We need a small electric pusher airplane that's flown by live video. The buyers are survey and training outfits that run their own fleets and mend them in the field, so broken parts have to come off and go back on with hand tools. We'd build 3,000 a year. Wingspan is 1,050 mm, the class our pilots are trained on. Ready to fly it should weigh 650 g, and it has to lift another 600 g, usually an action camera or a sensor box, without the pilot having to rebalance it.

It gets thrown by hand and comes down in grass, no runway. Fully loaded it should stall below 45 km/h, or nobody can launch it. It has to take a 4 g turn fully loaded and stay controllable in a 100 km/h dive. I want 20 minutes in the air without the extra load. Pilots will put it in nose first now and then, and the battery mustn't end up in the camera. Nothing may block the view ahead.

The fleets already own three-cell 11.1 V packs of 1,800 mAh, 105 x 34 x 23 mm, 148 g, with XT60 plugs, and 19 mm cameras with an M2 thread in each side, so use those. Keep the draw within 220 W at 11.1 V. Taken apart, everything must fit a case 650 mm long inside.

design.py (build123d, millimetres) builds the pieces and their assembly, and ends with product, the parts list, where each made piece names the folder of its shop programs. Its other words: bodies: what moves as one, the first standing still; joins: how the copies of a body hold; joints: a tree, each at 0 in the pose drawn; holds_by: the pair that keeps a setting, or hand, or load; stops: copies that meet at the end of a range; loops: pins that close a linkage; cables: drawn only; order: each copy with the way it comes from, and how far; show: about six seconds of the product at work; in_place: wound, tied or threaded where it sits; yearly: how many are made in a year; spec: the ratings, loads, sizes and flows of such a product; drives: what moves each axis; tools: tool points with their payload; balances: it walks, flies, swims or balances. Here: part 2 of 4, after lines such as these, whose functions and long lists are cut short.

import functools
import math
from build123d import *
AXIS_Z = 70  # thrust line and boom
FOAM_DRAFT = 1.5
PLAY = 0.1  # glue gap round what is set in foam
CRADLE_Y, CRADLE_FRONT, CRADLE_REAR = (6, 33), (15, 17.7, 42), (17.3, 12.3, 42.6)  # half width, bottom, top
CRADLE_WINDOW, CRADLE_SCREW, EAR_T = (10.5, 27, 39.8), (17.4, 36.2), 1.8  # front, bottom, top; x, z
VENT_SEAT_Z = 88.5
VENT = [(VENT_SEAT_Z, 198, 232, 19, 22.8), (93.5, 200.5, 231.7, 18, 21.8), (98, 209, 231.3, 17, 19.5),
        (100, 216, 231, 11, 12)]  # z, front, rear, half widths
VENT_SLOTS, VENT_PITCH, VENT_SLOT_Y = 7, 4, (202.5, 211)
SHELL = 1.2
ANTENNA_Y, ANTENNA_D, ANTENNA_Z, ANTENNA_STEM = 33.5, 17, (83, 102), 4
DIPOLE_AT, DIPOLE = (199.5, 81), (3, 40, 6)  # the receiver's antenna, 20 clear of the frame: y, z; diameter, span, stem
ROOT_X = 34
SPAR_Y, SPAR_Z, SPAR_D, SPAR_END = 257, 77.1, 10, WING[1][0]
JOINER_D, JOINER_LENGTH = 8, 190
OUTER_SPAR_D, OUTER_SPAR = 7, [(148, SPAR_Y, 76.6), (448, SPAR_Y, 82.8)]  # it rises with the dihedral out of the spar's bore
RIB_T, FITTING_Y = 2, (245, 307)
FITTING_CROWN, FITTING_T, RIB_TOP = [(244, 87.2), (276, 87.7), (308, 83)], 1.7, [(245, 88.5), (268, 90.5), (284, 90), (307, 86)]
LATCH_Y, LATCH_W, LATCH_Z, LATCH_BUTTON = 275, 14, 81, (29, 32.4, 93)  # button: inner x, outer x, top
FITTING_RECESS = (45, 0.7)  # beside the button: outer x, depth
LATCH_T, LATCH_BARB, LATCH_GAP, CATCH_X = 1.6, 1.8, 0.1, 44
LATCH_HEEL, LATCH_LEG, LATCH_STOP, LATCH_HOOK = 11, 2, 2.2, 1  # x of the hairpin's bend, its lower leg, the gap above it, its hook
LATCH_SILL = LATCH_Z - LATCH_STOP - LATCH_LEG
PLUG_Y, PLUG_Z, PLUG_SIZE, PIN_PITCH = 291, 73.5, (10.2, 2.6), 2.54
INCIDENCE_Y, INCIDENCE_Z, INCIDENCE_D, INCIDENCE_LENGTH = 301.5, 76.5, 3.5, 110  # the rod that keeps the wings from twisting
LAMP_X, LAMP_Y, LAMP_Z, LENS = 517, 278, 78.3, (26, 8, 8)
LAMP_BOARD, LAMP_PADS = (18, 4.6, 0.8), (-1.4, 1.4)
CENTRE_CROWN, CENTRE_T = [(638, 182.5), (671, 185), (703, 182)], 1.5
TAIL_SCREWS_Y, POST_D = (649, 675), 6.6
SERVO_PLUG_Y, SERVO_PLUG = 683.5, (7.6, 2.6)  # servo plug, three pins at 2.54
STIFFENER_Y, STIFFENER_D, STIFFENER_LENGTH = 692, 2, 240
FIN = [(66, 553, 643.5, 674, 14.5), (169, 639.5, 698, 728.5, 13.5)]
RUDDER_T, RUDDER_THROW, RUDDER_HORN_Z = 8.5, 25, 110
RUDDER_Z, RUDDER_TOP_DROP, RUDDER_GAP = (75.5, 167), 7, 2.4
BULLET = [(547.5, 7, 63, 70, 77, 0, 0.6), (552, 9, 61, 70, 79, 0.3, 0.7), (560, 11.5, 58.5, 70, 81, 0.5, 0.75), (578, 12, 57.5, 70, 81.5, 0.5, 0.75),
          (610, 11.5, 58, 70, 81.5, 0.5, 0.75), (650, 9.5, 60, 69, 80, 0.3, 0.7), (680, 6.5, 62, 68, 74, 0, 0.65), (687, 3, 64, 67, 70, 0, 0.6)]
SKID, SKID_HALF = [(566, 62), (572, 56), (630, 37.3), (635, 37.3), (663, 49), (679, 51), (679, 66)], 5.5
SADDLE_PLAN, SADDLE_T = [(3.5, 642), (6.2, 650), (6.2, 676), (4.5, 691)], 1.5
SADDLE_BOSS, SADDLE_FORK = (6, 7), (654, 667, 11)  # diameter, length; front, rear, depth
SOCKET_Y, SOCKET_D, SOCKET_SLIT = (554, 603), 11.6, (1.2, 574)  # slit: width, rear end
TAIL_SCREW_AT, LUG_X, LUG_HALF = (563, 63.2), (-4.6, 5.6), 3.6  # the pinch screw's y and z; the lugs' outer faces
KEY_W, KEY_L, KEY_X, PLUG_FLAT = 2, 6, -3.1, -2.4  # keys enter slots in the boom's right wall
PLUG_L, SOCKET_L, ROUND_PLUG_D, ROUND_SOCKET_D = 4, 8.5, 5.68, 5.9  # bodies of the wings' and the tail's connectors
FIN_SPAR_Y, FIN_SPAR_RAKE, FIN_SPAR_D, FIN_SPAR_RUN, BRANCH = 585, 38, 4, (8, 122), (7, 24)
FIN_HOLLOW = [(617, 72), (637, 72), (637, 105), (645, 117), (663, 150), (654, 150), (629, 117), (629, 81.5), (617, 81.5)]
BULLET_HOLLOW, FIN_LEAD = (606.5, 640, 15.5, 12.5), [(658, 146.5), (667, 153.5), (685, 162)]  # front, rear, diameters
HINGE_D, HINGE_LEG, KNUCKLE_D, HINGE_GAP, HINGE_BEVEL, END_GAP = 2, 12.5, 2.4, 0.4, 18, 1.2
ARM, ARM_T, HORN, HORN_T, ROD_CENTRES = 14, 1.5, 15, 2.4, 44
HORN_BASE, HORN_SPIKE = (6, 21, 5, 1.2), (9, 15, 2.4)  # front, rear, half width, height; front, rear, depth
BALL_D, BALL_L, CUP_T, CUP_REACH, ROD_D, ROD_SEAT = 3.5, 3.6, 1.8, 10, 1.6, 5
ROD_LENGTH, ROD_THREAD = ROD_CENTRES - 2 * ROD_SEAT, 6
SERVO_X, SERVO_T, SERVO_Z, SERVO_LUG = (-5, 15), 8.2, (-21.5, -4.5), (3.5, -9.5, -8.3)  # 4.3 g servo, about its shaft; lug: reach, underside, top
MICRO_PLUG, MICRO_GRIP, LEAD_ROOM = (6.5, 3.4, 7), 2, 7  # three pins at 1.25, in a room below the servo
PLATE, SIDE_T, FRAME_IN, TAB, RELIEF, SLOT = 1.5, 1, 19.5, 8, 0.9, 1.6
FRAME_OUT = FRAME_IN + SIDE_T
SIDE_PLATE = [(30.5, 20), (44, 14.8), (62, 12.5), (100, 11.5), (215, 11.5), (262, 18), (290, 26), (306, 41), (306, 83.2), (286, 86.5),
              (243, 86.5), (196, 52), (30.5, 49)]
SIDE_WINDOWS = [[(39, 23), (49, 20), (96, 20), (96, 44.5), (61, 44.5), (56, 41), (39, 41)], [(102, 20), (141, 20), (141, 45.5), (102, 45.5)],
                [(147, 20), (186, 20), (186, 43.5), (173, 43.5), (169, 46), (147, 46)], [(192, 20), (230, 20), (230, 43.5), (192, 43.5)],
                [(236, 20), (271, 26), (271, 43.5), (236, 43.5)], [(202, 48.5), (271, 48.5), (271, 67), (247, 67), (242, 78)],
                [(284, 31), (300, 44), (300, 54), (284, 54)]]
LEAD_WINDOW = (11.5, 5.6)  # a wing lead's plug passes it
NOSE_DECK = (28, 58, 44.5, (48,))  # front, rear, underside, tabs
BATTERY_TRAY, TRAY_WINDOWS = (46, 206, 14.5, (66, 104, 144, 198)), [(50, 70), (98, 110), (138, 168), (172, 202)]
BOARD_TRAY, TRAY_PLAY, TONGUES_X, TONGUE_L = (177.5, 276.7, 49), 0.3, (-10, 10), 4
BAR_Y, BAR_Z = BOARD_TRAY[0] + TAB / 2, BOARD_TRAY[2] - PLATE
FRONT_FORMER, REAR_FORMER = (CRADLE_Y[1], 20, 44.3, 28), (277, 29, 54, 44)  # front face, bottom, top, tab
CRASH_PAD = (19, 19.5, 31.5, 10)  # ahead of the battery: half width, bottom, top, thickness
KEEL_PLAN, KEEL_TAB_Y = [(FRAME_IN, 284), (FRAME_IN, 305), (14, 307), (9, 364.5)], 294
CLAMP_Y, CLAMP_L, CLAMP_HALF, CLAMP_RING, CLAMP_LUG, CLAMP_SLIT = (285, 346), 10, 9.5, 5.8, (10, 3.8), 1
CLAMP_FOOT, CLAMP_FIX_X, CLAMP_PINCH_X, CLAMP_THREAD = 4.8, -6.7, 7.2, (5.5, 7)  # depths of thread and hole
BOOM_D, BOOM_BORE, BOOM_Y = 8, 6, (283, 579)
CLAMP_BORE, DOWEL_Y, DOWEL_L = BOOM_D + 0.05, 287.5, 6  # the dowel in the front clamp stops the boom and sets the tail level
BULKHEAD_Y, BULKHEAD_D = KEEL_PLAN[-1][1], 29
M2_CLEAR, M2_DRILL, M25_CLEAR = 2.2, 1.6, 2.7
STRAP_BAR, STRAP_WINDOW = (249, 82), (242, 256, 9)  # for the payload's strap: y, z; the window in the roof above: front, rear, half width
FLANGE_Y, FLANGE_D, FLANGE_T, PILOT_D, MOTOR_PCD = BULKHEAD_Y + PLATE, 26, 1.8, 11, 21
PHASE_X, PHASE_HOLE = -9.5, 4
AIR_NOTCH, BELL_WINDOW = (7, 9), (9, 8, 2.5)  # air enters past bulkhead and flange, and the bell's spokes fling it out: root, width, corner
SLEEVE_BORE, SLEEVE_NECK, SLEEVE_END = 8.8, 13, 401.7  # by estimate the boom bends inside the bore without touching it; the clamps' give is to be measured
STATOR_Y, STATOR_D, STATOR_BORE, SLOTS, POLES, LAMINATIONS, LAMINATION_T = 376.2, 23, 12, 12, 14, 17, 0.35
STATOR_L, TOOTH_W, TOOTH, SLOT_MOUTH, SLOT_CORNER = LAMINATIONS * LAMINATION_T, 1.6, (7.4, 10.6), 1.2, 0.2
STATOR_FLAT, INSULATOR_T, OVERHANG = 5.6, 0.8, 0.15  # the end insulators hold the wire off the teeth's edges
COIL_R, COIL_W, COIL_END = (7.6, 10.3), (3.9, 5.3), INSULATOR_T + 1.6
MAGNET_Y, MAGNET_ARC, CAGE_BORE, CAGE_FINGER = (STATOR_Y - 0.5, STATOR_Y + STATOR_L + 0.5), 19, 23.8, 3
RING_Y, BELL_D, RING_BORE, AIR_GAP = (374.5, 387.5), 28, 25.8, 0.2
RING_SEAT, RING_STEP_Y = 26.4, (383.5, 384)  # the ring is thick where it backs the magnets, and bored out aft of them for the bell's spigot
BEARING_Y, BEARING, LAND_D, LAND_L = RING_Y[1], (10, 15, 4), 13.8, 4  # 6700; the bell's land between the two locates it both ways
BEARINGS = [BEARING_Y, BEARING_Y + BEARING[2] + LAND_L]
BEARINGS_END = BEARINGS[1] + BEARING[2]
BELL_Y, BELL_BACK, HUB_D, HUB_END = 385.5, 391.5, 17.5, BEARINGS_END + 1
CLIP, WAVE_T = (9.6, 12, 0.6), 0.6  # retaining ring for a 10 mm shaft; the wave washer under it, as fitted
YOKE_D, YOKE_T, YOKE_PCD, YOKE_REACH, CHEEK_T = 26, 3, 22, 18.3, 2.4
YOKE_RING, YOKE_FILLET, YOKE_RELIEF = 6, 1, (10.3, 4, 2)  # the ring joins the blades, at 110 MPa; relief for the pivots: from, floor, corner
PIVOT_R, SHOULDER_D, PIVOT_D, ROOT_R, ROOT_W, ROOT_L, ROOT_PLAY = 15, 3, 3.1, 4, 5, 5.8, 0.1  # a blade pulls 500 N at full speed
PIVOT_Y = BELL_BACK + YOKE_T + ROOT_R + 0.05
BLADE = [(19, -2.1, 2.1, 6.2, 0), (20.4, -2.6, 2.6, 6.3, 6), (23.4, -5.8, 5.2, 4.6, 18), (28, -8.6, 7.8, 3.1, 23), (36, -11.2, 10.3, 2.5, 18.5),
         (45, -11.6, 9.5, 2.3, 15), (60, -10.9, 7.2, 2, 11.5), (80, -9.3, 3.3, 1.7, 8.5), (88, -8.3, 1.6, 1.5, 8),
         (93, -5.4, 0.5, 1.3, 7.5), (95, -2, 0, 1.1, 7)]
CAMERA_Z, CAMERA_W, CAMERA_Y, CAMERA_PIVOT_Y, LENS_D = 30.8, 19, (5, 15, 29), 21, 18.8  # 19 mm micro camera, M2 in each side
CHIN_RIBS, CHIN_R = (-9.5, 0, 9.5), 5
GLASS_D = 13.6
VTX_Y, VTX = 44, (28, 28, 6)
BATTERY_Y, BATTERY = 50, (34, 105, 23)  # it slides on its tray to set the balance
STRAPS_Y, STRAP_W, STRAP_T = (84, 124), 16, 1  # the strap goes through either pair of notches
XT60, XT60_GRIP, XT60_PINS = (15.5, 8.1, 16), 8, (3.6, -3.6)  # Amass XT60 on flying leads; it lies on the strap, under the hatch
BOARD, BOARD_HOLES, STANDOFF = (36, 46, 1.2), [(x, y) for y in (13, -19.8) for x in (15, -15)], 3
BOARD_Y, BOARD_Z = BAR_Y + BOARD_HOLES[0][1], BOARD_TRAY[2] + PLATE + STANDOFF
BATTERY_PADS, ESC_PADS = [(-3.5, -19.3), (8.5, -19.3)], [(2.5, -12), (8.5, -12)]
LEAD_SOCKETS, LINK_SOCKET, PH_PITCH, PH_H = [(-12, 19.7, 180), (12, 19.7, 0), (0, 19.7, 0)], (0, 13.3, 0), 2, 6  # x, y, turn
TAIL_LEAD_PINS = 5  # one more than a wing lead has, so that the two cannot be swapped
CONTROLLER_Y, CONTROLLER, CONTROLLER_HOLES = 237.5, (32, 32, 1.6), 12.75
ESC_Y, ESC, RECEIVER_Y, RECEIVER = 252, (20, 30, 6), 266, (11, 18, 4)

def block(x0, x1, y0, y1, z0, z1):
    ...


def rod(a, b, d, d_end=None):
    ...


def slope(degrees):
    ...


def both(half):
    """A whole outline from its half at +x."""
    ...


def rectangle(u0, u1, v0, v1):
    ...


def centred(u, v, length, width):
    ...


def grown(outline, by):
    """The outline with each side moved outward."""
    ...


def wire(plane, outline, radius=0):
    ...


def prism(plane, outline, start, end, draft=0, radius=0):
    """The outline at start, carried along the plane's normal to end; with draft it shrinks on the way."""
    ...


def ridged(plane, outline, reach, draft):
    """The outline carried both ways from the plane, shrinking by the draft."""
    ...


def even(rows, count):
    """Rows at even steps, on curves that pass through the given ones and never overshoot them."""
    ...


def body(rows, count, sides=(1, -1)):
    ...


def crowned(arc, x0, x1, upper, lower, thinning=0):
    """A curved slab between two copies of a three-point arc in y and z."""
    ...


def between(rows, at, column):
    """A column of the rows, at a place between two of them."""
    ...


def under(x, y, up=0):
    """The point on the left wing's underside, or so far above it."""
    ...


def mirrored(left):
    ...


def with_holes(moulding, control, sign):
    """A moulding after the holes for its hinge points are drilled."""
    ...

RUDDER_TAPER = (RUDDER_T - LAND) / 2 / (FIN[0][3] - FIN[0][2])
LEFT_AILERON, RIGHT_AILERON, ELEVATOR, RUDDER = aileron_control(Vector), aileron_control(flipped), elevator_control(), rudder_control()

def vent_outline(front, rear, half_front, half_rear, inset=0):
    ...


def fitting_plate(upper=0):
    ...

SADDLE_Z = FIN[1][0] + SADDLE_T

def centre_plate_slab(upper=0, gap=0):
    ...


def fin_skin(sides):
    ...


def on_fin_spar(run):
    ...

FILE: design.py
def fin_rooms():
    """What the fin's halves close round: boom, socket, spar, saddle, leads and hinge points."""
    (y0, y1, deep), (front, rear, *bores) = SADDLE_FORK, BULLET_HOLLOW
    top, lugs = FIN[1][0], rectangle(TAIL_SCREW_AT[0] - LUG_HALF - 0.3, TAIL_SCREW_AT[0] + LUG_HALF + 0.3, 52, AXIS_Z)
    rooms = [rod((0, 540, AXIS_Z), (0, SOCKET_Y[0] + 1, AXIS_Z), BOOM_D + 0.3),
             rod((0, SOCKET_Y[0] - PLAY, AXIS_Z), (0, SOCKET_Y[1] + PLAY, AXIS_Z), SOCKET_D + PLAY),
             ridged(Plane.YZ, lugs, LUG_X[1] + 2 * PLAY, FOAM_DRAFT), ridged(Plane.YZ, FIN_HOLLOW, 2.7, FOAM_DRAFT),
             rod((0, SOCKET_Y[1], AXIS_Z), (0, front, AXIS_Z), BOOM_BORE), rod((0, front, AXIS_Z), (0, rear, AXIS_Z), *bores),
             ridged(Plane.YZ, centred(SERVO_PLUG_Y, SADDLE_Z, SERVO_PLUG[0] + 0.2, 2 * SOCKET_L + 0.2), SERVO_PLUG[1] / 2 + PLAY, FOAM_DRAFT),
             rod(on_fin_spar(0), on_fin_spar(BRANCH[1] + PLAY), BRANCH[0] + PLAY),
             rod(on_fin_spar(0), on_fin_spar(FIN_SPAR_RUN[1] + 0.5), FIN_SPAR_D + PLAY),
             ridged(Plane.YZ, rectangle(TAIL_SCREWS_Y[0], y1 + 0.3, top - deep - 0.3, top + 1), 3.5, FOAM_DRAFT)]
    rooms += [rod((0, y, top - SADDLE_BOSS[1] - 0.2), (0, y, top + 1), SADDLE_BOSS[0] + PLAY) for y in TAIL_SCREWS_Y]
    path = [Vector(y, z) for y, z in FIN_LEAD]
    ways = [(b - a).normalized() for a, b in zip(path, path[1:])]
    across = [(u + v).cross(Vector(0, 0, 1)) * (2 / (1 + u.dot(v))) for u, v in zip(ways[:1] + ways, ways + ways[-1:])]
    groove = [p + n for p, n in zip(path, across)] + [p - n for p, n in zip(path, across)][::-1]
    return [*rooms, ridged(Plane.YZ, [(p.X, p.Y) for p in groove], 1.4, FOAM_DRAFT), *RUDDER.hinge_holes(-1)]


@functools.cache
def fin_half():
    with BuildPart() as fin:
        add(fin_skin((1,)))
        add(body(BULLET, 24, (1,)))
        add(prism(Plane.YZ, SKID, 0, SKID_HALF, 20))
    return fin.part


def finished_fin(half):
    y, z = TAIL_SCREW_AT
    with BuildPart() as fin:
        add(half)
        add(RUDDER.wedge(-1) & block(-20, 20, 620, 760, RUDDER_Z[0] - RUDDER_GAP, 180), mode=Mode.SUBTRACT)
        for room in fin_rooms():
            add(room, mode=Mode.SUBTRACT)
        add(RUDDER.servo_pocket(), mode=Mode.SUBTRACT)
        add(prism(Plane.YZ, rectangle(y - 2.7, y + 2.7, 50, z + 2.7), LUG_X[0], -15, -FOAM_DRAFT, 2.5), mode=Mode.SUBTRACT)  # for the pinch screw
    return fin.part


def make_fin_left():
    return finished_fin(fin_half())


def make_fin_right():
    return finished_fin(mirrored(fin_half()))


def rudder_moulding():
    (low, high), hinge = RUDDER_Z, RUDDER.b.Y
    with BuildPart() as rudder:
        add(fin_skin((1, -1)))
        add(RUDDER.wedge(1), mode=Mode.INTERSECT)
        add(prism(Plane.YZ, [(620, low), (740, low), (hinge + 30, high - RUDDER_TOP_DROP), (hinge + 2, high), (620, high)], -10, 10),
            mode=Mode.INTERSECT)
        add(RUDDER.pad(RUDDER_T, 2 * RUDDER_TAPER))
        add(RUDDER.spike_slot(), mode=Mode.SUBTRACT)
    return rudder.part


def make_rudder():
    return with_holes(rudder_moulding(), RUDDER, 1)


# ---------------------------------------------------------------- injection mouldings
def vent_shell(inset=0):
    """The vent cover's outside, or the room so far inside it."""
    heights = [VENT[0][0] - 0.5 * bool(inset)] + [z - inset * k / 3 for k, (z, *sizes) in enumerate(VENT)][1:]
    return Solid.make_loft([wire(Plane.XY.offset(z), vent_outline(*row[1:], inset), 4.2 - inset) for z, row in zip(heights, VENT)])


def make_vent_cover():
    with BuildPart() as cover:
        add(vent_shell())
        add(vent_shell(SHELL), mode=Mode.SUBTRACT)
        with BuildSketch(Plane.XY.offset(VENT_SEAT_Z + 2)):
            with Locations((0, sum(VENT_SLOT_Y) / 2)), GridLocations(VENT_PITCH, 0, VENT_SLOTS, 1):
                SlotOverall(VENT_SLOT_Y[1] - VENT_SLOT_Y[0], 1.8, rotation=90)
        extrude(amount=11, taper=-1, mode=Mode.SUBTRACT)
    return cover.part


def cradle_shell(inset=0, beyond=0):
    def section(y):
        half, bottom, top = (between([(CRADLE_Y[0], *CRADLE_FRONT), (CRADLE_Y[1], *CRADLE_REAR)], y, k) for k in (1, 2, 3))
        outline = wire(Plane.XY, rectangle(inset - half, half - inset, bottom + inset, top - inset))
        for radius, row in ((between([(CRADLE_Y[0], 3), (CRADLE_Y[1], CHIN_R)], y, 1), 0), (2, -1)):
            outline = outline.fillet_2d(radius - inset, outline.vertices().group_by(Axis.Y)[row])
        return Plane.XZ.offset(-y) * outline

    return Solid.make_loft([section(CRADLE_Y[0] + inset), section(CRADLE_Y[1] + beyond)], ruled=True)


def cradle_cheeks():
    """The two cheeks that clamp the camera."""
    y0, y1 = CRADLE_Y[0] + 0.5, CAMERA_PIVOT_Y + 4
    cheek = prism(Plane.XZ, rectangle(CAMERA_W / 2 - 0.1, CAMERA_W / 2 + 1.7, CAMERA_Z - 4.5, CAMERA_Z + 4.5), -y0, -y1, 0.55)
    with BuildPart() as slot:
        with BuildSketch(Plane.YZ.offset(8)):
            with Locations((CAMERA_PIVOT_Y + 3, CAMERA_Z)):
                SlotCenterToCenter(6, M2_CLEAR)
        extrude(amount=5)
    return [cheek - slot.part, (cheek - slot.part).mirror(Plane.YZ)]


def cradle_windows():
    """The side windows as far out as the wall ahead of them, which the core forms; then the rest of each, down to its ear."""
    front, bottom, top = CRADLE_WINDOW
    x = between([(CRADLE_Y[0], *CRADLE_FRONT), (CRADLE_Y[1], *CRADLE_REAR)], front, 1) + 0.02
    outer = prism(Plane.XZ, rectangle(x - 0.1, 25, bottom - 0.3, top + 0.3), -front, EAR_T - CRADLE_Y[1], 0.6)
    return [prism(Plane.XZ, rectangle(-x, x, bottom, top), -front, -CRADLE_Y[1] - 2, -0.6), outer, outer.mirror(Plane.YZ)]


def make_camera_cradle():
    """Its two screws go in from the front, through the air inlets."""
    (ear, z), rear = CRADLE_SCREW, CRADLE_Y[1]
    with BuildPart() as cradle:
        add(cradle_shell())
        for x in CHIN_RIBS:
            add(Solid.make_loft([wire(Plane.XZ.offset(-y), rectangle(x - half, x + half, low, 18.4))
                                 for y, half, low in ((7, 0.45, 17.6), (11, 0.55, 14.2), (27, 0.75, 13.8))], ruled=True))
        add(cradle_shell(SHELL, 1), mode=Mode.SUBTRACT)
        for side in (1, -1):
            add(prism(Plane.XZ, centred(side * ear, z, 4, 7), -rear, EAR_T - rear, radius=0.8))
            add(rod((side * ear, rear - EAR_T - 1, z), (side * ear, rear, z), M2_CLEAR), mode=Mode.SUBTRACT)
        for room in cradle_windows():
            add(room, mode=Mode.SUBTRACT)
        add(cradle_cheeks())
        add(rod((0, CRADLE_Y[0] - 0.5, CAMERA_Z), (0, CRADLE_Y[0] + 2.5, CAMERA_Z), LENS_D + 1.2, LENS_D + 0.3), mode=Mode.SUBTRACT)
    return cradle.part


RIB = [(y, under(ROOT_X, y, 0.2).Z) for y in FITTING_Y] + RIB_TOP[::-1]


LATCH_WINDOW = rectangle(LATCH_Y - LATCH_W / 2 - 0.5, LATCH_Y + LATCH_W / 2 + 0.5, LATCH_Z - 3.3, LATCH_Z + LATCH_T + LATCH_GAP)
RIB_CHAMFER = 0.8


def rib_chamfers():
    """The lead-ins for the latch's tongue and the incidence rod."""
    hole, floor = INCIDENCE_D + PLAY, ROOT_X + RIB_CHAMFER
    return [prism(Plane.YZ, LATCH_WINDOW, floor, ROOT_X - 0.5, -45),
            rod((ROOT_X, INCIDENCE_Y, INCIDENCE_Z), (floor, INCIDENCE_Y, INCIDENCE_Z), hole + 2 * RIB_CHAMFER, hole)]


def fitting_recess():
    (x, deep), half = FITTING_RECESS, LATCH_W / 2
    return crowned(FITTING_CROWN, ROOT_X + RIB_T - 0.5, x, 25, -deep, deep - 0.3) & block(ROOT_X, 60, LATCH_Y - half, LATCH_Y + half, 70, 130)


@functools.cache
def make_root_fitting_left():
    with BuildPart() as fitting:
        add(prism(Plane.YZ, RIB, ROOT_X, ROOT_X + RIB_T, 1))
        add(fitting_plate())
        for y in (LATCH_Y - 4, LATCH_Y + 4):  # the barb catches behind these two webs
            web = rectangle(y - 0.65, y + 0.65, LATCH_Z + LATCH_T + LATCH_GAP, FITTING_CROWN[1][1] - 1.1)
            add(prism(Plane.YZ, web, ROOT_X + RIB_T, CATCH_X, 0.6))
        add([fitting_recess(), *rib_chamfers()], mode=Mode.SUBTRACT)
        for outline in (LATCH_WINDOW, grown(centred(PLUG_Y, PLUG_Z, *PLUG_SIZE), 0.05)):
            add(prism(Plane.YZ, outline, ROOT_X - 1, ROOT_X + RIB_T), mode=Mode.SUBTRACT)
        for y, z, d in ((SPAR_Y, SPAR_Z, SPAR_D), (INCIDENCE_Y, INCIDENCE_Z, INCIDENCE_D)):
            add(rod((ROOT_X - 1, y, z), (ROOT_X + RIB_T + 1, y, z), d + PLAY), mode=Mode.SUBTRACT)
    return fitting.part


def make_root_fitting_right():
    return mirrored(make_root_fitting_left())


def make_wing_latch():
    """A hairpin spring, hooked over the side plate: 3.5 N on its button frees the wing, and at 7 N and 2 mm it stops on its lower leg."""
    (b0, b1, top), catch, t = LATCH_BUTTON, CATCH_X + 0.3, LATCH_T
    high, sill, bend, hook = top - LATCH_Z, LATCH_SILL - LATCH_Z, LATCH_HEEL + LATCH_LEG, FRAME_IN - 1.6
    leg = [(LATCH_HEEL + 1, t), (LATCH_HEEL, t - 1), (LATCH_HEEL, sill + 1), (LATCH_HEEL + 1, sill), (hook, sill), (hook, sill - LATCH_HOOK),
           (FRAME_IN, sill - LATCH_HOOK), (FRAME_IN, sill), (b1, sill), (b1, -LATCH_STOP)]
    gap = [(bend + 0.6, -LATCH_STOP), (bend, 0.6 - LATCH_STOP), (bend, -0.6), (bend + 0.6, 0)]
    barb = [(catch + 5, 0), (catch + 5, 0.6), (catch + 0.6, t + LATCH_BARB), (catch, t + LATCH_BARB), (catch, t)]
    button = [(b0 + 1.6, t), (b0 + 1.6, high - 2), (b1, high - 2.6), (b1, high - 1.2), (b0 + 1, high), (b0, high), (b0, t)]
    with BuildPart() as latch:
        add(ridged(Plane.XZ, leg + gap + barb + button, LATCH_W / 2, 0.6))
    return latch.part


def lens_dome(inset=0):
    """The lens's outside, or the room so far inside it."""
    def section(z, scale):
        x, y = (size * scale / 2 - inset for size in LENS[:2])
        return wire(Plane.XY.offset(z), rectangle(-x, x, -y, y), 0.9 * y)

    high = LENS[2]
    return Solid.make_loft([section(-0.5 * inset, 1), section(0.5 * high, 0.9), section(0.8 * high - 0.6 * inset, 0.72), section(high - inset, 0.45)])


def make_lamp_lens():
    with BuildPart() as lens:
        add(lens_dome())
        add(lens_dome(1.35), mode=Mode.SUBTRACT)
    return lens.part


def make_control_horn():
    """x along the ball's screw, y aft from the hinge, z out of the surface."""
    y0, y1, half, thick = HORN_BASE
    with BuildPart() as horn:
        with BuildSketch(Plane.YZ):
            Polygon((y0 + 1, 0), (y1 - 3, 0), (y1 - 3, thick), (1.8, HORN + 1.8), (-1.8, HORN - 1.8), (y0 + 1, thick), align=None)
            with Locations((0, HORN)):
                Circle(2.6)
                Circle(0.85, mode=Mode.SUBTRACT)
            Polygon(*rectangle(*HORN_SPIKE[:2], -HORN_SPIKE[2], 0), align=None)
        extrude(amount=HORN_T / 2, both=True)
        add(ridged(Plane.YZ, rectangle(y0, y1, 0, thick), half, 0.6))
    return horn.part


TAIL_SCREW_SEAT = SADDLE_Z + 2


def make_centre_plate():
    with BuildPart() as plate:
        add(centre_plate_slab())
        for y in TAIL_SCREWS_Y:
            top = Edge.make_three_point_arc(*CENTRE_CROWN).find_intersection_points(Axis((y, 0, 0), (0, 1, 0)))[0].Y
            add(rod((0, y, SADDLE_Z), (0, y, top - 1), POST_D - 0.3, POST_D + 0.1))
            add(rod((0, y, TAIL_SCREW_SEAT), (0, y, top + 1), 4, 4.4), mode=Mode.SUBTRACT)
            add(rod((0, y, SADDLE_Z - 1), (0, y, TAIL_SCREW_SEAT + 1), M2_CLEAR), mode=Mode.SUBTRACT)
    return plate.part


def make_tail_saddle():
    top, (y0, y1, deep), (boss, long) = FIN[1][0], SADDLE_FORK, SADDLE_BOSS
    with BuildPart() as saddle:
        add(prism(Plane.XY, both(SADDLE_PLAN), top, SADDLE_Z, radius=2))
        for side in (1, -1):
            add(prism(Plane.XY, rectangle(side * FIN_SPAR_D / 2, side * (FIN_SPAR_D / 2 + 1.3), y0, y1), top + 0.5, top - deep, 0.6))
        for y in TAIL_SCREWS_Y:
            add(rod((0, y, top + 0.5), (0, y, top - long), boss, boss - 0.25))
            add(rod((0, y, SADDLE_Z), (0, y, top - long + 1.5), 2.8, 2.66), mode=Mode.SUBTRACT)  # the insert's knurl melts into it
        add(prism(Plane.XY, grown(centred(0, SERVO_PLUG_Y, *SERVO_PLUG[::-1]), PLAY), top - 1, SADDLE_Z + 1), mode=Mode.SUBTRACT)
    return saddle.part


def boom_seat():
    """The boom's seat with its slit and its key, and behind it the plug's flatted seat and the leads' way."""
    (y0, y1), (slit, slit_end), end, half = SOCKET_Y, SOCKET_SLIT, BOOM_Y[1], KEY_W / 2 - 0.08
    profile = [(0, y0 - 1), (4.9, y0 - 1), (4.06, y0 + 0.6), (4.03, end), (2.9, end), (2.7, y1 + 1), (0, y1 + 1)]
    key = [(end - KEY_L, -0.3), (end - KEY_L + 1.2, -half), (end, -half), (end, half), (end - KEY_L + 1.2, half), (end - KEY_L, 0.3)]
    with BuildPart() as seat:
        add(Pos(0, 0, AXIS_Z) * Solid.revolve(Face(wire(Plane.XY, profile)), 360, Axis.Y))
        add(prism(Plane.XZ, rectangle(-slit / 2, slit / 2, TAIL_SCREW_AT[1] - LUG_HALF - 1, AXIS_Z), -slit_end, 20 - y0, -0.5))
        add(Pos(0, 0, AXIS_Z) * prism(Plane.YZ, key, -6, KEY_X), mode=Mode.SUBTRACT)
        add(block(-6, PLUG_FLAT - 0.03, end, y1 + 2, AXIS_Z - 4, AXIS_Z + 4), mode=Mode.SUBTRACT)
    return seat.part


def spar_seat():
    """A trough for the fin's spar, open to the left."""
    r = (FIN_SPAR_D + PLAY) / 2
    with BuildPart() as seat:
        with BuildSketch(Plane(on_fin_spar(FIN_SPAR_RUN[0]), (1, 0, 0), on_fin_spar(1) - on_fin_spar(0))):
            with BuildLine():
                Polyline((0, r), (6, r + 0.1), (6, -r - 0.1), (0, -r))
                ThreePointArc((0, -r), (-r, 0), (0, r))
            make_face()
        extrude(amount=BRANCH[1] + 1 - FIN_SPAR_RUN[0], dir=on_fin_spar(1) - on_fin_spar(0))
    return seat.part


def make_tail_socket():
    """A slit collar: its screw pinches it on the boom."""
    (y, z), (right, left) = TAIL_SCREW_AT, LUG_X
    with BuildPart() as socket:
        add(rod((0, SOCKET_Y[0], AXIS_Z), (0, SOCKET_Y[1], AXIS_Z), SOCKET_D))
        add(rod(on_fin_spar(0), on_fin_spar(BRANCH[1]), BRANCH[0]))
        for x in LUG_X:
            add(prism(Plane.YZ, rectangle(y - LUG_HALF, y + LUG_HALF, z - LUG_HALF, AXIS_Z + 1), 0, x, 0.7, 2.5))
        add([boom_seat(), spar_seat()], mode=Mode.SUBTRACT)
        add(rod((right - 1, y, z), (0, y, z), M25_CLEAR + 0.1, M25_CLEAR), mode=Mode.SUBTRACT)
        add(rod((0, y, z), (left, y, z), M25_CLEAR), mode=Mode.SUBTRACT)
        add(rod((left, y, z), (left - 4, y, z), 3.34, 3.2), mode=Mode.SUBTRACT)  # for an insert, which the screw draws against the hole's floor
    return socket.part


BLADE_ROWS = even(BLADE[:4], 8)[:-1] + even(BLADE, 40)[5:]


def make_blade():
    """x along the pivot, y aft, z outward. The root's front face stops it open; its heel stops it folded."""
    def section(r, le, te, thick, angle):
        def at(x, h):
            return (x, (x - (le + te) / 2) * slope(angle) + h, r - PIVOT_R)

        back = 0.33 + 0.3 * max(0, (26 - r) / 8)
        return Wire([Edge.make_bezier(at(le, 0), at(le, -0.9 * thick * (1 - back + 0.3)), at(te, -0.65 * thick), at(te, 0)),
                     Edge.make_bezier(at(te, 0), at(te, 1.4 * back * thick), at(le, 1.4 * back * thick), at(le, 0))])

    with BuildPart() as blade:
        with BuildSketch(Plane.YZ):
            Polygon(*rectangle(-ROOT_R, ROOT_R, 0, ROOT_L), align=None)
            Polygon(*rectangle(0, ROOT_R, -ROOT_R, 0), align=None)
            Circle(ROOT_R)
            Circle(PIVOT_D / 2, mode=Mode.SUBTRACT)
        extrude(amount=ROOT_W / 2, both=True)
        add(Solid.make_loft([section(*r) for r in BLADE_ROWS]))
    return blade.part


def crash_pad_outline():
    half, bottom, top, thick = CRASH_PAD
    return rectangle(-half, half, bottom, top)

def make_crash_pad():
    """Drawn in x and z."""
    with BuildPart() as pad:
        add(prism(Plane.XY, crash_pad_outline(), 0, CRASH_PAD[3], radius=2))
    return pad.part


def make_pushrod():
    with BuildPart() as pushrod:
        Cylinder(ROD_D / 2, ROD_LENGTH, align=(Align.CENTER, Align.CENTER, Align.MIN))
    return pushrod.part


# ---------------------------------------------------------------- frame plates, each drawn flat
def tab(u, v, turn=0, reach=SIDE_T):
    """In a sketch: a tab that points along +u from an edge, with reliefs for the cutter at its root."""
    with Locations(Location((u, v), turn)):
        Rectangle(2 * reach, TAB)
        with Locations((0, TAB / 2 + RELIEF), (0, -TAB / 2 - RELIEF)):
            Circle(RELIEF, mode=Mode.SUBTRACT)


def side_tabs(places):
    for v in places:
        tab(FRAME_IN, v)
        tab(-FRAME_IN, v, 180)


def window(outline, radius=3):
    add(Face(wire(Plane.XY, outline, radius)), mode=Mode.SUBTRACT)


def holes(places, d):
    with Locations(*places):
        Circle(d / 2, mode=Mode.SUBTRACT)


def corners(x, y, middle):
    return [(u * x, middle + v * y) for u in (1, -1) for v in (1, -1)]


def make_side_plate():
    """Drawn in y and z."""
    lying = [(y, deck[2] + PLATE / 2) for deck in (NOSE_DECK, BATTERY_TRAY) for y in deck[3]] + [(BAR_Y, BAR_Z + PLATE / 2)]
    lying += [(KEEL_TAB_Y, AXIS_Z + side * (CLAMP_HALF + PLATE / 2)) for side in (1, -1)]
    with BuildPart() as plate:
        with BuildSketch():
            add(Face(wire(Plane.XY, SIDE_PLATE, 1.5)))
            for outline in SIDE_WINDOWS:
                window(outline)
            with Locations(*lying):
                SlotCenterToCenter(TAB, SLOT, mode=Mode.SUBTRACT)
            with Locations(*[(former[0] + PLATE / 2, former[3]) for former in (FRONT_FORMER, REAR_FORMER)]):
                SlotCenterToCenter(TAB, SLOT, rotation=90, mode=Mode.SUBTRACT)
            half, top = LATCH_W / 2 + RELIEF, LATCH_Z + LATCH_T + LATCH_HOOK + 0.2
            window(rectangle(LATCH_Y - half, LATCH_Y + half, LATCH_SILL, top), RELIEF)
            holes([(SPAR_Y, SPAR_Z)], JOINER_D + 0.1)
            holes([(INCIDENCE_Y, INCIDENCE_Z)], INCIDENCE_D + 0.1)
            holes([STRAP_BAR], FIN_SPAR_D + 0.1)
            window(centred(PLUG_Y, PLUG_Z, *LEAD_WINDOW), 1.2)
        extrude(amount=SIDE_T)
    return plate.part


def make_nose_deck():
    y0, y1, z, tabs = NOSE_DECK
    with BuildPart() as deck:
        with BuildSketch():
            Polygon(*both([(VTX[0] / 2, y0), (FRAME_IN, y0 + 10), (FRAME_IN, y1)]), align=None)
            side_tabs(tabs)
            window(rectangle(-10, 10, VTX_Y - 8, VTX_Y + 10))
        extrude(amount=PLATE)
    return deck.part


def make_battery_tray():
    y0, y1, z, tabs = BATTERY_TRAY
    with BuildPart() as tray:
        with BuildSketch():
            Polygon(*rectangle(-FRAME_IN, FRAME_IN, y0, y1), align=None)
            side_tabs(tabs)
            for y in STRAPS_Y:
                for side in (1, -1):
                    window(rectangle(side * (BATTERY[0] / 2 - 0.2), side * (FRAME_IN + 3), y - STRAP_W / 2 - 2, y + STRAP_W / 2 + 2), 1)
            for front, rear in TRAY_WINDOWS:
                window(rectangle(-13.5, 13.5, front, rear), 4)
        extrude(amount=PLATE)
    return tray.part


BOARD_POSTS = [(-x, BOARD_Y - y) for x, y in BOARD_HOLES] + corners(CONTROLLER_HOLES, CONTROLLER_HOLES, CONTROLLER_Y)
TRAY_SCREWS, BOARD_SCREWS = BOARD_POSTS[:2], BOARD_POSTS[2:]


def make_board_tray():
    y0, y1, z = BOARD_TRAY
    with BuildPart() as tray:
        with BuildSketch():
            Polygon(*rectangle(TRAY_PLAY - FRAME_IN, FRAME_IN - TRAY_PLAY, y0, y1), align=None)
            for x in TONGUES_X:
                tab(x, y1, 90, TONGUE_L)
            holes(BOARD_POSTS, M2_CLEAR)
            window(both([(10, y0 + 4), (15.5, y0 + 12), (15.5, BOARD_Y + 13), (9.5, BOARD_Y + 19), (9.5, CONTROLLER_Y)]), 2)
            window(rectangle(-6, 6, ESC_Y - 9, ESC_Y + 5))
        extrude(amount=PLATE)
    return tray.part


def make_tray_bar():
    with BuildPart() as bar:
        with BuildSketch():
            Polygon(*centred(0, BAR_Y, 2 * FRAME_OUT, TAB), align=None)
            holes(TRAY_SCREWS, M2_CLEAR)
        extrude(amount=PLATE)
    return bar.part


def former_blank(sizes, opening):
    """In a sketch: a former, drawn in x and z."""
    y, bottom, top, tab_z = sizes
    add(Face(wire(Plane.XY, rectangle(-FRAME_IN, FRAME_IN, bottom, top))))
    side_tabs([tab_z])
    window(opening, 2)


def make_front_former():
    x, z = CRADLE_SCREW
    with BuildPart() as former:
        with BuildSketch():
            former_blank(FRONT_FORMER, rectangle(-13.5, 13.5, CRASH_PAD[2], FRONT_FORMER[2] - 3.3))
            holes([(x, z), (-x, z)], M2_CLEAR)
        extrude(amount=PLATE)
    return former.part


def make_rear_former():
    with BuildPart() as former:
        with BuildSketch():
            former_blank(REAR_FORMER, rectangle(-15, 15, REAR_FORMER[1] + 3.5, BOARD_TRAY[2] - 3))
            with Locations(*[(x, BOARD_TRAY[2] + PLATE / 2) for x in TONGUES_X]):
                SlotCenterToCenter(TAB, PLATE + TRAY_PLAY, mode=Mode.SUBTRACT)
        extrude(amount=PLATE)
    return former.part


def make_keel_plate():
    """One above the boom and one below: they carry its clamps and the motor bulkhead."""
    middles = [y + CLAMP_L / 2 for y in CLAMP_Y]
    with BuildPart() as plate:
        with BuildSketch():
            Polygon(*both(KEEL_PLAN), align=None)
            side_tabs([KEEL_TAB_Y])
            tab(0, BULKHEAD_Y, 90, PLATE)
            holes([(CLAMP_FIX_X, y) for y in middles], M2_CLEAR)
            holes([(CLAMP_PINCH_X, y) for y in middles], 3.5)
            window(both([(9.5, 300), (6, 342)]))
        extrude(amount=PLATE)
    return plate.part


MOTOR_SCREWS = [(MOTOR_PCD / 2 * math.cos(math.radians(a)), MOTOR_PCD / 2 * math.sin(math.radians(a))) for a in range(45, 360, 90)]


def make_motor_bulkhead():
    with BuildPart() as plate:
        with BuildSketch():
            Circle(BULKHEAD_D / 2)
            holes([(0, 0)], PILOT_D + 0.1)
            holes(MOTOR_SCREWS, M2_CLEAR)
            for side in (1, -1):
                window(rectangle(side * AIR_NOTCH[0], side * BULKHEAD_D, -AIR_NOTCH[1] / 2, AIR_NOTCH[1] / 2), 2)
            with Locations(*[(0, side * (CLAMP_HALF + PLATE / 2)) for side in (1, -1)]):
                SlotCenterToCenter(TAB, SLOT, mode=Mode.SUBTRACT)
        extrude(amount=PLATE)
    return plate.part


def clamp_section():
    with BuildSketch() as section:
        Circle(CLAMP_RING)
        Polygon(*centred(CLAMP_FIX_X, 0, CLAMP_FOOT, 2 * CLAMP_HALF), align=None)
        Polygon(*rectangle(0, CLAMP_LUG[0], -CLAMP_LUG[1], CLAMP_LUG[1]), align=None)
    return section.sketch


def make_boom_clamp():
    """Drawn in x and z, along the boom."""
    mid = CLAMP_L / 2
    with BuildPart() as clamp:
        extrude(clamp_section(), amount=CLAMP_L)
        add(rod((0, 0, 0), (0, 0, CLAMP_L), CLAMP_BORE), mode=Mode.SUBTRACT)
        add(rod((0, 0, CLAMP_L - 0.3), (0, 0, CLAMP_L), CLAMP_BORE, CLAMP_BORE + 0.6), mode=Mode.SUBTRACT)
        add(rod((0, 0, DOWEL_Y - CLAMP_Y[0]), (-12, 0, DOWEL_Y - CLAMP_Y[0]), KEY_W), mode=Mode.SUBTRACT)
        add(block(0, 12, -CLAMP_SLIT / 2, CLAMP_SLIT / 2, 0, CLAMP_L), mode=Mode.SUBTRACT)
        add(rod((CLAMP_PINCH_X, 0, mid), (CLAMP_PINCH_X, 5, mid), M2_CLEAR), mode=Mode.SUBTRACT)
        add(rod((CLAMP_PINCH_X, 0, mid), (CLAMP_PINCH_X, -5, mid), 2), mode=Mode.SUBTRACT)
        for side in (1, -1):
            add(rod((CLAMP_FIX_X, side * CLAMP_HALF, mid), (CLAMP_FIX_X, side * (CLAMP_HALF - CLAMP_THREAD[0]), mid), 2), mode=Mode.SUBTRACT)
            add(rod((CLAMP_FIX_X, side * CLAMP_HALF, mid), (CLAMP_FIX_X, side * (CLAMP_HALF - CLAMP_THREAD[1]), mid), M2_DRILL), mode=Mode.SUBTRACT)
    return clamp.part


# ---------------------------------------------------------------- motor: drawn along z, which is the product's y
def turned(profile):
    """In a part: a body of revolution about z from its profile (radius, z)."""
    with BuildSketch(Plane.XZ) as section:
        Polygon(*profile, align=None)
    revolve(section.sketch, Axis.Z)


def ring(inner, outer, z0, z1):
    with BuildPart() as part:
        turned(rectangle(inner / 2, outer / 2, z0, z1))
    return part.part


SEAT_D, STATOR_SEAT_D = BEARING[0] - 0.03, STATOR_BORE - 0.04
SLEEVE = [(PILOT_D / 2 - 0.3, BULKHEAD_Y), (PILOT_D / 2, BULKHEAD_Y + 0.3), (PILOT_D / 2, FLANGE_Y), (FLANGE_D / 2, FLANGE_Y),
          (FLANGE_D / 2, FLANGE_Y + FLANGE_T - 0.3), (FLANGE_D / 2 - 0.3, FLANGE_Y + FLANGE_T), (SLEEVE_NECK / 2, FLANGE_Y + FLANGE_T),
          (SLEEVE_NECK / 2, STATOR_Y), (STATOR_SEAT_D / 2, STATOR_Y), (STATOR_SEAT_D / 2, BEARING_Y - 0.3), (STATOR_SEAT_D / 2 - 0.3, BEARING_Y),
          (SEAT_D / 2, BEARING_Y), (SEAT_D / 2, SLEEVE_END - 0.3), (SEAT_D / 2 - 0.3, SLEEVE_END)]
CLIP_GROOVE = (BEARINGS_END + WAVE_T - 0.1, BEARINGS_END + WAVE_T + CLIP[2])
SLEEVE_FLAT = STATOR_FLAT - 0.02


def make_motor_sleeve():
    with BuildPart() as sleeve:
        turned(SLEEVE + [(SLEEVE_BORE / 2, SLEEVE_END), (SLEEVE_BORE / 2, BULKHEAD_Y)])
        add(ring(CLIP[0], BEARING[0] + 1, *CLIP_GROOVE), mode=Mode.SUBTRACT)
        with BuildSketch(Plane.XY.offset(FLANGE_Y)):
            with Locations(*MOTOR_SCREWS):
                Circle(M2_CLEAR / 2)
            with Locations((PHASE_X, 0)):
                Circle(PHASE_HOLE / 2)
            Polygon(*rectangle(AIR_NOTCH[0], FLANGE_D, -AIR_NOTCH[1] / 2, AIR_NOTCH[1] / 2), align=None)
        extrude(amount=FLANGE_T, mode=Mode.SUBTRACT)
        add(block(SLEEVE_FLAT, STATOR_BORE, -5, 5, STATOR_Y, BEARING_Y), mode=Mode.SUBTRACT)
    return sleeve.part


SPIGOT_D = RING_SEAT - 0.04
BELL = [(SPIGOT_D / 2 - 0.3, BELL_Y), (SPIGOT_D / 2, BELL_Y + 0.5), (SPIGOT_D / 2, RING_Y[1]), (BELL_D / 2, RING_Y[1]), (BELL_D / 2, BELL_BACK - 1.5),
        (YOKE_D / 2, BELL_BACK), (HUB_D / 2, BELL_BACK), (HUB_D / 2, HUB_END - 0.4), (HUB_D / 2 - 0.4, HUB_END)]
BELL_SEAT = BEARING[1] - 0.01  # N7 for the 6700 bearings
FRONT_SEAT, REAR_SEAT = ([(BELL_SEAT / 2 + 0.3, mouth), (BELL_SEAT / 2, mouth + lead_in), (BELL_SEAT / 2, floor), (LAND_D / 2, floor)]
                         for mouth, lead_in, floor in ((BELL_Y, 0.3, BEARINGS[1] - LAND_L), (HUB_END, -0.3, BEARINGS[1])))
YOKE_SCREWS = [(YOKE_PCD / 2, 0), (-YOKE_PCD / 2, 0)]
WINDOW_ANGLES = range(45, 360, 90)


def make_motor_bell():
    root, width, corner = BELL_WINDOW
    with BuildPart() as bell:
        turned(BELL + REAR_SEAT + FRONT_SEAT[::-1])
        with BuildSketch(Plane.XY.offset(BELL_Y)):
            with Locations(*YOKE_SCREWS):
                Circle(1)  # M2
            with PolarLocations(root + width, len(WINDOW_ANGLES), WINDOW_ANGLES[0]):
                RectangleRounded(2 * width, width, corner)
        extrude(amount=BELL_BACK - BELL_Y, mode=Mode.SUBTRACT)
    return bell.part


RING_INSIDE = [(RING_SEAT / 2, RING_Y[1]), (RING_SEAT / 2, RING_STEP_Y[1]), (RING_BORE / 2, RING_STEP_Y[0]), (RING_BORE / 2, RING_Y[0])]


def make_rotor_ring():
    with BuildPart() as rotor_ring:
        turned(RING_INSIDE + [(BELL_D / 2, y) for y in RING_Y])
    return rotor_ring.part


CHEEK_X = ROOT_W / 2 + ROOT_PLAY
YOKE_PIVOT_Z = PIVOT_Y - BELL_BACK
YOKE_R, YOKE_H, YOKE_BORE = YOKE_D / 2 + 0.5, YOKE_PIVOT_Z + 3.5, HUB_D + 0.1


def yoke_outline():
    with BuildSketch() as outline:
        Circle(YOKE_R)
        RectangleRounded(2 * (CHEEK_X + CHEEK_T), 2 * YOKE_REACH, 1)
        fillet([v for v in outline.vertices() if abs(math.hypot(v.X, v.Y) - YOKE_R) < 0.01 and abs(v.Y) > 5], 3)
    return outline.sketch


def make_blade_yoke():
    (start, floor, corner), cheek = YOKE_RELIEF, CHEEK_X + CHEEK_T
    with BuildPart() as yoke:
        extrude(yoke_outline(), amount=YOKE_H)
        add(block(-CHEEK_X, CHEEK_X, -20, 20, YOKE_T, YOKE_H), mode=Mode.SUBTRACT)
        for side in (1, -1):
            add(prism(Plane.XZ, rectangle(side * cheek, side * 20, YOKE_RING, 20), -20, 20, radius=YOKE_FILLET), mode=Mode.SUBTRACT)
        with BuildSketch(Plane.XY.offset(floor)):
            with GridLocations(2 * cheek + 12, 2 * start + 12, 2, 2):
                RectangleRounded(12, 12, corner)
        extrude(amount=YOKE_H, mode=Mode.SUBTRACT)
        with BuildSketch():
            Circle(YOKE_BORE / 2)
            with Locations(*YOKE_SCREWS):
                Circle(M2_CLEAR / 2)
        extrude(amount=YOKE_H, mode=Mode.SUBTRACT)
        with BuildSketch(Plane.YZ):
            with Locations((PIVOT_R, YOKE_PIVOT_Z), (-PIVOT_R, YOKE_PIVOT_Z)):
                Circle(SHOULDER_D / 2)
        extrude(amount=CHEEK_X + CHEEK_T, both=True, mode=Mode.SUBTRACT)
    return yoke.part


def stator_slot():
    """The slot between two teeth, lying along +x."""
    flank = [Vector(r, -TOOTH_W / 2).rotate(Axis.Z, 180 / SLOTS) for r in TOOTH]
    half = [(p.X, p.Y) for p in flank] + [(TOOTH[1] + 0.15, SLOT_MOUTH / 2), (STATOR_D / 2 + 0.5, SLOT_MOUTH / 2)]
    return half + [(x, -y) for x, y in reversed(half)]


def make_stator_lamination():
    slot = Face(wire(Plane.XY, stator_slot(), SLOT_CORNER))
    with BuildPart() as lamination:
        with BuildSketch():
            Circle(STATOR_D / 2)
            Circle(STATOR_BORE / 2, mode=Mode.SUBTRACT)
            Polygon(*rectangle(STATOR_FLAT, STATOR_BORE / 2 + 0.5, -3, 3), align=None)  # the flat keys it to the sleeve
            with PolarLocations(0, SLOTS, 180 / SLOTS):
                add(slot, mode=Mode.SUBTRACT)
        extrude(amount=LAMINATION_T)
    return lamination.part


def make_stator_insulator():
    with BuildPart() as insulator:
        with BuildSketch():
            Circle(TOOTH[0] + OVERHANG)
            with PolarLocations(STATOR_D / 2 - 2.6, SLOTS):
                Rectangle(5, TOOTH_W + 2 * OVERHANG)
            Circle(SLEEVE_NECK / 2 + 0.05, mode=Mode.SUBTRACT)
        extrude(amount=INSULATOR_T)
    return insulator.part


def make_stator_coil():
    """The winding on the tooth that points along +x, over both end insulators."""
    middle, inside = STATOR_Y + STATOR_L / 2, (TOOTH_W + 2 * OVERHANG + 0.04, STATOR_L + 2 * INSULATOR_T + 0.04)
    with BuildPart() as coil:
        add(Solid.make_loft([wire(Plane.YZ.offset(r), centred(0, middle, w, STATOR_L + 2 * COIL_END), 1.5) for r, w in zip(COIL_R, COIL_W)]))
        add(prism(Plane.YZ, centred(0, middle, *inside), 0, STATOR_D), mode=Mode.SUBTRACT)
    return coil.part


def arc_segment(bore, y0, y1, degrees):
    """A piece of the rotor ring's lining."""
    with BuildPart() as segment:
        with BuildSketch(Plane.XZ):
            Polygon(*rectangle(bore / 2, RING_BORE / 2 - 0.02, y0, y1), align=None)
        revolve(axis=Axis.Z, revolution_arc=degrees)
    return segment.part


def make_rotor_magnet():
    return arc_segment(STATOR_D + 2 * AIR_GAP, *MAGNET_Y, MAGNET_ARC)


def make_magnet_cage():
    """It stands on the bell; the magnets stop on its ring, between its fingers."""
    pitch, play, long = 360 / POLES, 0.2, BELL_Y - MAGNET_Y[1]
    finger = arc_segment(CAGE_BORE, -CAGE_FINGER, 0, pitch - MAGNET_ARC - 2 * play)
    with BuildPart() as cage:
        add(arc_segment(CAGE_BORE, 0, long, 360))
        with PolarLocations(0, POLES, MAGNET_ARC + play):
            add(finger)
    return cage.part


def make_lead_sleeve():
    return ring(PHASE_HOLE - 0.6, PHASE_HOLE, BULKHEAD_Y, BULKHEAD_Y + 4)


def make_boom_grommet():
    return ring(BOOM_BORE - 1, BOOM_BORE, -2, 6)


def make_bearing_inner():
    return ring(BEARING[0], BEARING[0] + 2.2, 0, BEARING[2])


def make_bearing_outer():
    return ring(BEARING[0] + 2.3, BEARING[1], 0, BEARING[2])


def make_wave_washer():
    return ring(BEARING[0] + 0.1, CLIP[1], -0.1, WAVE_T + 0.1)


def make_retaining_ring():
    with BuildPart() as clip:
        add(ring(*CLIP[:2], 0, CLIP[2]))
        add(block(0, 8, -0.8, 0.8, 0, 1), mode=Mode.SUBTRACT)
    return clip.part


# ---------------------------------------------------------------- carbon stock
def tube(d, bore, length):
    with BuildPart() as part:
        with BuildSketch():
            Circle(d / 2)
            if bore:
                Circle(bore / 2, mode=Mode.SUBTRACT)
        extrude(amount=length)
    return part.part


def make_boom():
    """A slot at each end, in one line: for the front clamp's dowel, and for the keys of the boom socket and the tail socket."""
    length = BOOM_Y[1] - BOOM_Y[0]
    with BuildPart() as boom:
        add(tube(BOOM_D, BOOM_BORE, length))
        with BuildSketch(Plane.YZ):
            for end, deep in ((0, DOWEL_Y - BOOM_Y[0]), (length, SOCKET_L)):
                with Locations((0, end)):
                    SlotCenterToCenter(2 * deep, KEY_W + 0.05, rotation=90)
        extrude(amount=-BOOM_D, mode=Mode.SUBTRACT)
    return boom.part


def make_wing_spar():
    return tube(SPAR_D, JOINER_D + 0.1, SPAR_END - ROOT_X)


def make_wing_joiner():
    with BuildPart() as joiner:
        add(tube(JOINER_D, JOINER_D - 2, JOINER_LENGTH))
        chamfer(joiner.edges().filter_by(GeomType.CIRCLE).group_by(SortBy.RADIUS)[-1], 0.6)
    return joiner.part


def make_incidence_rod():
    """Its points find the ribs of a wing that is offered 2 degrees askew, before the latch does."""
    r, tip, point = INCIDENCE_D / 2, 0.4, 3
    with BuildPart() as part:
        turned([(0, 0), (tip, 0), (r, point), (r, INCIDENCE_LENGTH - point), (tip, INCIDENCE_LENGTH), (0, INCIDENCE_LENGTH)])
    return part.part


def make_outer_spar():
    return tube(OUTER_SPAR_D, OUTER_SPAR_D - 1, round(math.dist(*OUTER_SPAR)))


def make_tail_stiffener():
    return tube(STIFFENER_D, 0, STIFFENER_LENGTH)


def make_fin_spar():
    return tube(FIN_SPAR_D, FIN_SPAR_D - 1.5, FIN_SPAR_RUN[1] - FIN_SPAR_RUN[0])


def make_strap_bar():
    """Of the fin spar's tube, from side plate to side plate."""
    return tube(FIN_SPAR_D, FIN_SPAR_D - 1.5, 2 * FRAME_OUT)


# ---------------------------------------------------------------- boards
def flat_board(sizes, drilled, radius=2):
    with BuildPart() as board:
        with BuildSketch():
            RectangleRounded(*sizes[:2], radius)
            for d, places in drilled.items():
                holes(places, d)
        extrude(amount=sizes[2])
    return board.part


def make_power_board():
    return flat_board(BOARD, {M2_CLEAR: BOARD_HOLES, 2.15: BATTERY_PADS + ESC_PADS})


def make_lamp_board():
    return flat_board(LAMP_BOARD, {0.6: [(x, 0) for x in LAMP_PADS]}, 1)


# ---------------------------------------------------------------- bought units
def unit(length, width, high, edge=1):
    """In a part: a block with rounded corners that stands on z = 0."""
    with BuildSketch() as plan:
        RectangleRounded(length, width, edge)
    extrude(plan.sketch, amount=high)


def make_servo_case():
    """z along the shaft, with the arm's middle plane at 0."""
    (x0, x1), (z0, z1), (lug, lug0, lug1) = SERVO_X, SERVO_Z, SERVO_LUG
    with BuildPart() as case:
        add(block(x0, x1, -SERVO_T / 2, SERVO_T / 2, z0, z1))
        add(block(x0 - lug, x1 + lug, -SERVO_T / 2, SERVO_T / 2, lug0, lug1))
        add(rod((0, 0, z1), (0, 0, z1 + 2), SERVO_T - 0.4))
        add(rod((0, 0, z1 - 3), (0, 0, 0), 4), mode=Mode.SUBTRACT)
    return case.part


def make_servo_arm():
    with BuildPart() as arm:
        with BuildSketch():
            Circle(3)
            Polygon((0, -2.6), (ARM, -2), (ARM, 2), (0, 2.6), align=None)
            with Locations((ARM, 0)):
                Circle(2)
            holes([(ARM, 0)], 1.7)
            holes([(ARM - 3, 0), (ARM - 5.5, 0)], 1)
        extrude(amount=ARM_T / 2, both=True)
        add(rod((0, 0, SERVO_Z[1] + 2.1), (0, 0, 0), 5.6))
        add(rod((0, 0, SERVO_Z[1] - 2.9), (0, 0, 2), 3.9))
    return arm.part


def hinge_leg(way):
    """In a part: a hinge point's pointed leg, along y from a knuckle whose pin lies on x."""
    neck, tip = KNUCKLE_D / 2 + 0.1, HINGE_LEG - 1.5
    add(rod((0, way * neck, 0), (0, way * tip, 0), HINGE_D))
    add(rod((0, way * tip, 0), (0, way * HINGE_LEG, 0), HINGE_D, 0.6))


def make_hinge_fork():
    with BuildPart() as fork:
        hinge_leg(-1)
        add(rod((-1.2, 0, 0), (1.2, 0, 0), KNUCKLE_D))
        add(block(-0.9, 0.9, -1.8, 0, -0.4, 0.4))
        add(block(-0.45, 0.45, -KNUCKLE_D / 2 - 0.1, 2, -2, 2), mode=Mode.SUBTRACT)
        add(rod((-1, 0, 0), (1, 0, 0), 0.8))
    return fork.part


def make_hinge_tongue():
    with BuildPart() as tongue:
        hinge_leg(1)
        add(rod((-0.4, 0, 0), (0.4, 0, 0), KNUCKLE_D))
        add(block(-0.4, 0.4, 0, 1.8, -0.8, 0.8))
        add(rod((-1, 0, 0), (1, 0, 0), 0.86), mode=Mode.SUBTRACT)
    return tongue.part


def make_link_ball():
    with BuildPart() as ball:
        Sphere(BALL_D / 2)
        Cylinder(1.2, BALL_L)
        Cylinder(0.8, BALL_L, mode=Mode.SUBTRACT)
    return ball.part


def make_link_cup():
    with BuildPart() as cup:
        Cylinder(BALL_D / 2 + 1, CUP_T)
        add(rod((2.2, 0, 0), (ROD_SEAT, 0, 0), 1.6, 3))
        add(rod((ROD_SEAT, 0, 0), (CUP_REACH, 0, 0), 3))
        Sphere(BALL_D / 2 + 0.03, mode=Mode.SUBTRACT)
        add(rod((ROD_SEAT - 0.8, 0, 0), (CUP_REACH, 0, 0), ROD_D), mode=Mode.SUBTRACT)
    return cup.part


def make_camera():
    """z along the product's y, from the nose."""
    front, face, back = CAMERA_Y
    with BuildPart() as camera:
        add(block(-CAMERA_W / 2, CAMERA_W / 2, -CAMERA_W / 2 + 0.6, CAMERA_W / 2 - 0.6, face, back))
        turned([(0, front + 2.5), (GLASS_D / 2, front + 2.5), (GLASS_D / 2, front + 1), (GLASS_D / 2 + 0.8, front), (LENS_D / 2 - 0.4, front),
                (LENS_D / 2, front + 0.4), (LENS_D / 2, front + 3.5), (7, front + 5), (7, face), (0, face)])
        for side in (1, -1):
            add(rod((side * CAMERA_W / 2, 0, CAMERA_PIVOT_Y), (side * (CAMERA_W / 2 - 4), 0, CAMERA_PIVOT_Y), 2), mode=Mode.SUBTRACT)
    return camera.part


def make_camera_lens():
    front = CAMERA_Y[0]
    with BuildPart() as glass:
        with BuildSketch(Plane.XZ):
            with BuildLine():
                Polyline((0, front + 0.2), (0, front + 2.5), (GLASS_D / 2, front + 2.5), (GLASS_D / 2, front + 1.6))
                TangentArc((0, front + 0.2), (GLASS_D / 2, front + 1.6), tangent=(1, 0))
            make_face()
        revolve(axis=Axis.Z)
    return glass.part


def make_transmitter():
    with BuildPart() as transmitter:
        unit(*VTX, 2)
        with BuildSketch(Plane.XY.offset(VTX[2])):
            with Locations((0, 5)), GridLocations(4, 0, 6, 1):
                Rectangle(2, 19)
        extrude(amount=-1.5, mode=Mode.SUBTRACT)
        add(rod((0, ANTENNA_Y - VTX_Y, 2), (0, ANTENNA_Y - VTX_Y, VTX[2]), 2.4), mode=Mode.SUBTRACT)  # MMCX socket
    return transmitter.part


def make_antenna():
    (z0, z1), seat, r = ANTENNA_Z, NOSE_DECK[2] + PLATE + VTX[2], ANTENNA_D / 2
    with BuildPart() as antenna:
        turned([(0, seat - 3.5), (1.2, seat - 3.5), (1.2, seat), (ANTENNA_STEM / 2, seat), (ANTENNA_STEM / 2, z0 - 2), (4, z0), (r, z0),
                (r - 0.2, z1), (0, z1)])
        fillet([e for e in antenna.edges().filter_by(GeomType.CIRCLE) if e.radius > r - 1], 1.2)
    return antenna.part


def make_battery():
    with BuildPart() as battery:
        unit(*BATTERY, 2)
        fillet(battery.edges().group_by(Axis.Z)[-1], 1.5)
    return battery.part


def make_battery_strap():
    low, high = BATTERY_TRAY[2], BATTERY_TRAY[2] + PLATE + BATTERY[2]
    inside = rectangle(-BATTERY[0] / 2, BATTERY[0] / 2, low, high)
    with BuildPart() as strap:
        add(prism(Plane.XZ, grown(inside, STRAP_T), -STRAP_W / 2, STRAP_W / 2, radius=1.2))
        add(prism(Plane.XZ, inside, -STRAP_W, STRAP_W), mode=Mode.SUBTRACT)
    return strap.part


def make_speed_controller():
    with BuildPart() as controller:
        unit(*ESC, 2)
        fillet(controller.edges().group_by(Axis.Z)[0], 1.5)
    return controller.part


def make_flight_controller():
    with BuildPart() as controller:
        add(flat_board(CONTROLLER, {M2_CLEAR: corners(CONTROLLER_HOLES, CONTROLLER_HOLES, 0)}))
        with Locations((0, 0, CONTROLLER[2])):
            for (x, y), sizes in (((0, 0), (10, 10, 1.5)), ((9, 3), (3, 3, 1)), ((0, -13.5), (12, 4, 3)), ((0, 13.5), (14, 4, 3)),
                                  ((13.5, -3), (4, 8, 3)), ((-12.5, 0), (7, 9, 3.2))):
                with Locations((x, y)):
                    Box(*sizes, align=(Align.CENTER, Align.CENTER, Align.MIN))  # processor, gyroscope, sockets
    return controller.part


def make_receiver():
    with BuildPart() as receiver:
        unit(*RECEIVER)
    return receiver.part


def make_receiver_antenna():
    d, span, stem = DIPOLE
    with BuildPart() as dipole:
        add(rod((-span / 2, 0, 0), (span / 2, 0, 0), d))
        add(rod((0, 0, 0), (0, 0, -stem), d - 0.2))
    return dipole.part


def shroud(length, width, high):
    """A keyed socket."""
    with BuildPart() as socket:
        unit(length, width, high, 0.4)
        add(plug_body(length, width, high, -0.01), mode=Mode.SUBTRACT)
    return socket.part


def plug_body(length, width, high, play=0):
    x, y = length / 2 - 0.6 + play, width / 2 - 0.6 + play
    return prism(Plane.XY, [(-x, -y), (x - 1, -y), (x, 1 - y), (x, y), (-x, y)], 1.5, high + 0.5)


def plug(length, width, high, grip):
    with BuildPart() as part:
        add(plug_body(length, width, high))
        add(block(-length / 2, length / 2, -width / 2, width / 2, high, high + grip))
    return part.part


def ph_sizes(pins):
    return ((pins - 1) * PH_PITCH + 3.9, 4.5, PH_H)  # JST PH


def make_battery_socket():
    return shroud(*XT60)


def make_battery_plug():
    return plug(*XT60, XT60_GRIP)


def make_servo_socket():
    return shroud(*MICRO_PLUG)


def make_servo_plug():
    return plug(*MICRO_PLUG, MICRO_GRIP)


def make_lead_socket():
    return shroud(*ph_sizes(4))


def make_lead_plug():
    return plug(*ph_sizes(4), 1.5)


def make_tail_lead_socket():
    return shroud(*ph_sizes(TAIL_LEAD_PINS))


def make_tail_lead_plug():
    return plug(*ph_sizes(TAIL_LEAD_PINS), 1.5)


def make_link_socket():
    return shroud(*ph_sizes(8))


def make_link_plug():
    return plug(*ph_sizes(8), 1.5)


def pins(places, z0, z1, d):
    return [rod((x, y, z0), (x, y, z1), d) for x, y in places]


def pin_row(count):
    return [((k - (count - 1) / 2) * PIN_PITCH, 0) for k in range(count)]


def header(size, count):
    """A plug whose pins point down from z = 0."""
    with BuildPart() as part:
        unit(*size, PLUG_L, 0.2)
        add(pins(pin_row(count), -5.5, 0, 0.8))
    return part.part


def receptacle(size, count):
    with BuildPart() as part:
        unit(*size, SOCKET_L, 0.2)
        add(pins(pin_row(count), 2, SOCKET_L, 0.78), mode=Mode.SUBTRACT)
    return part.part
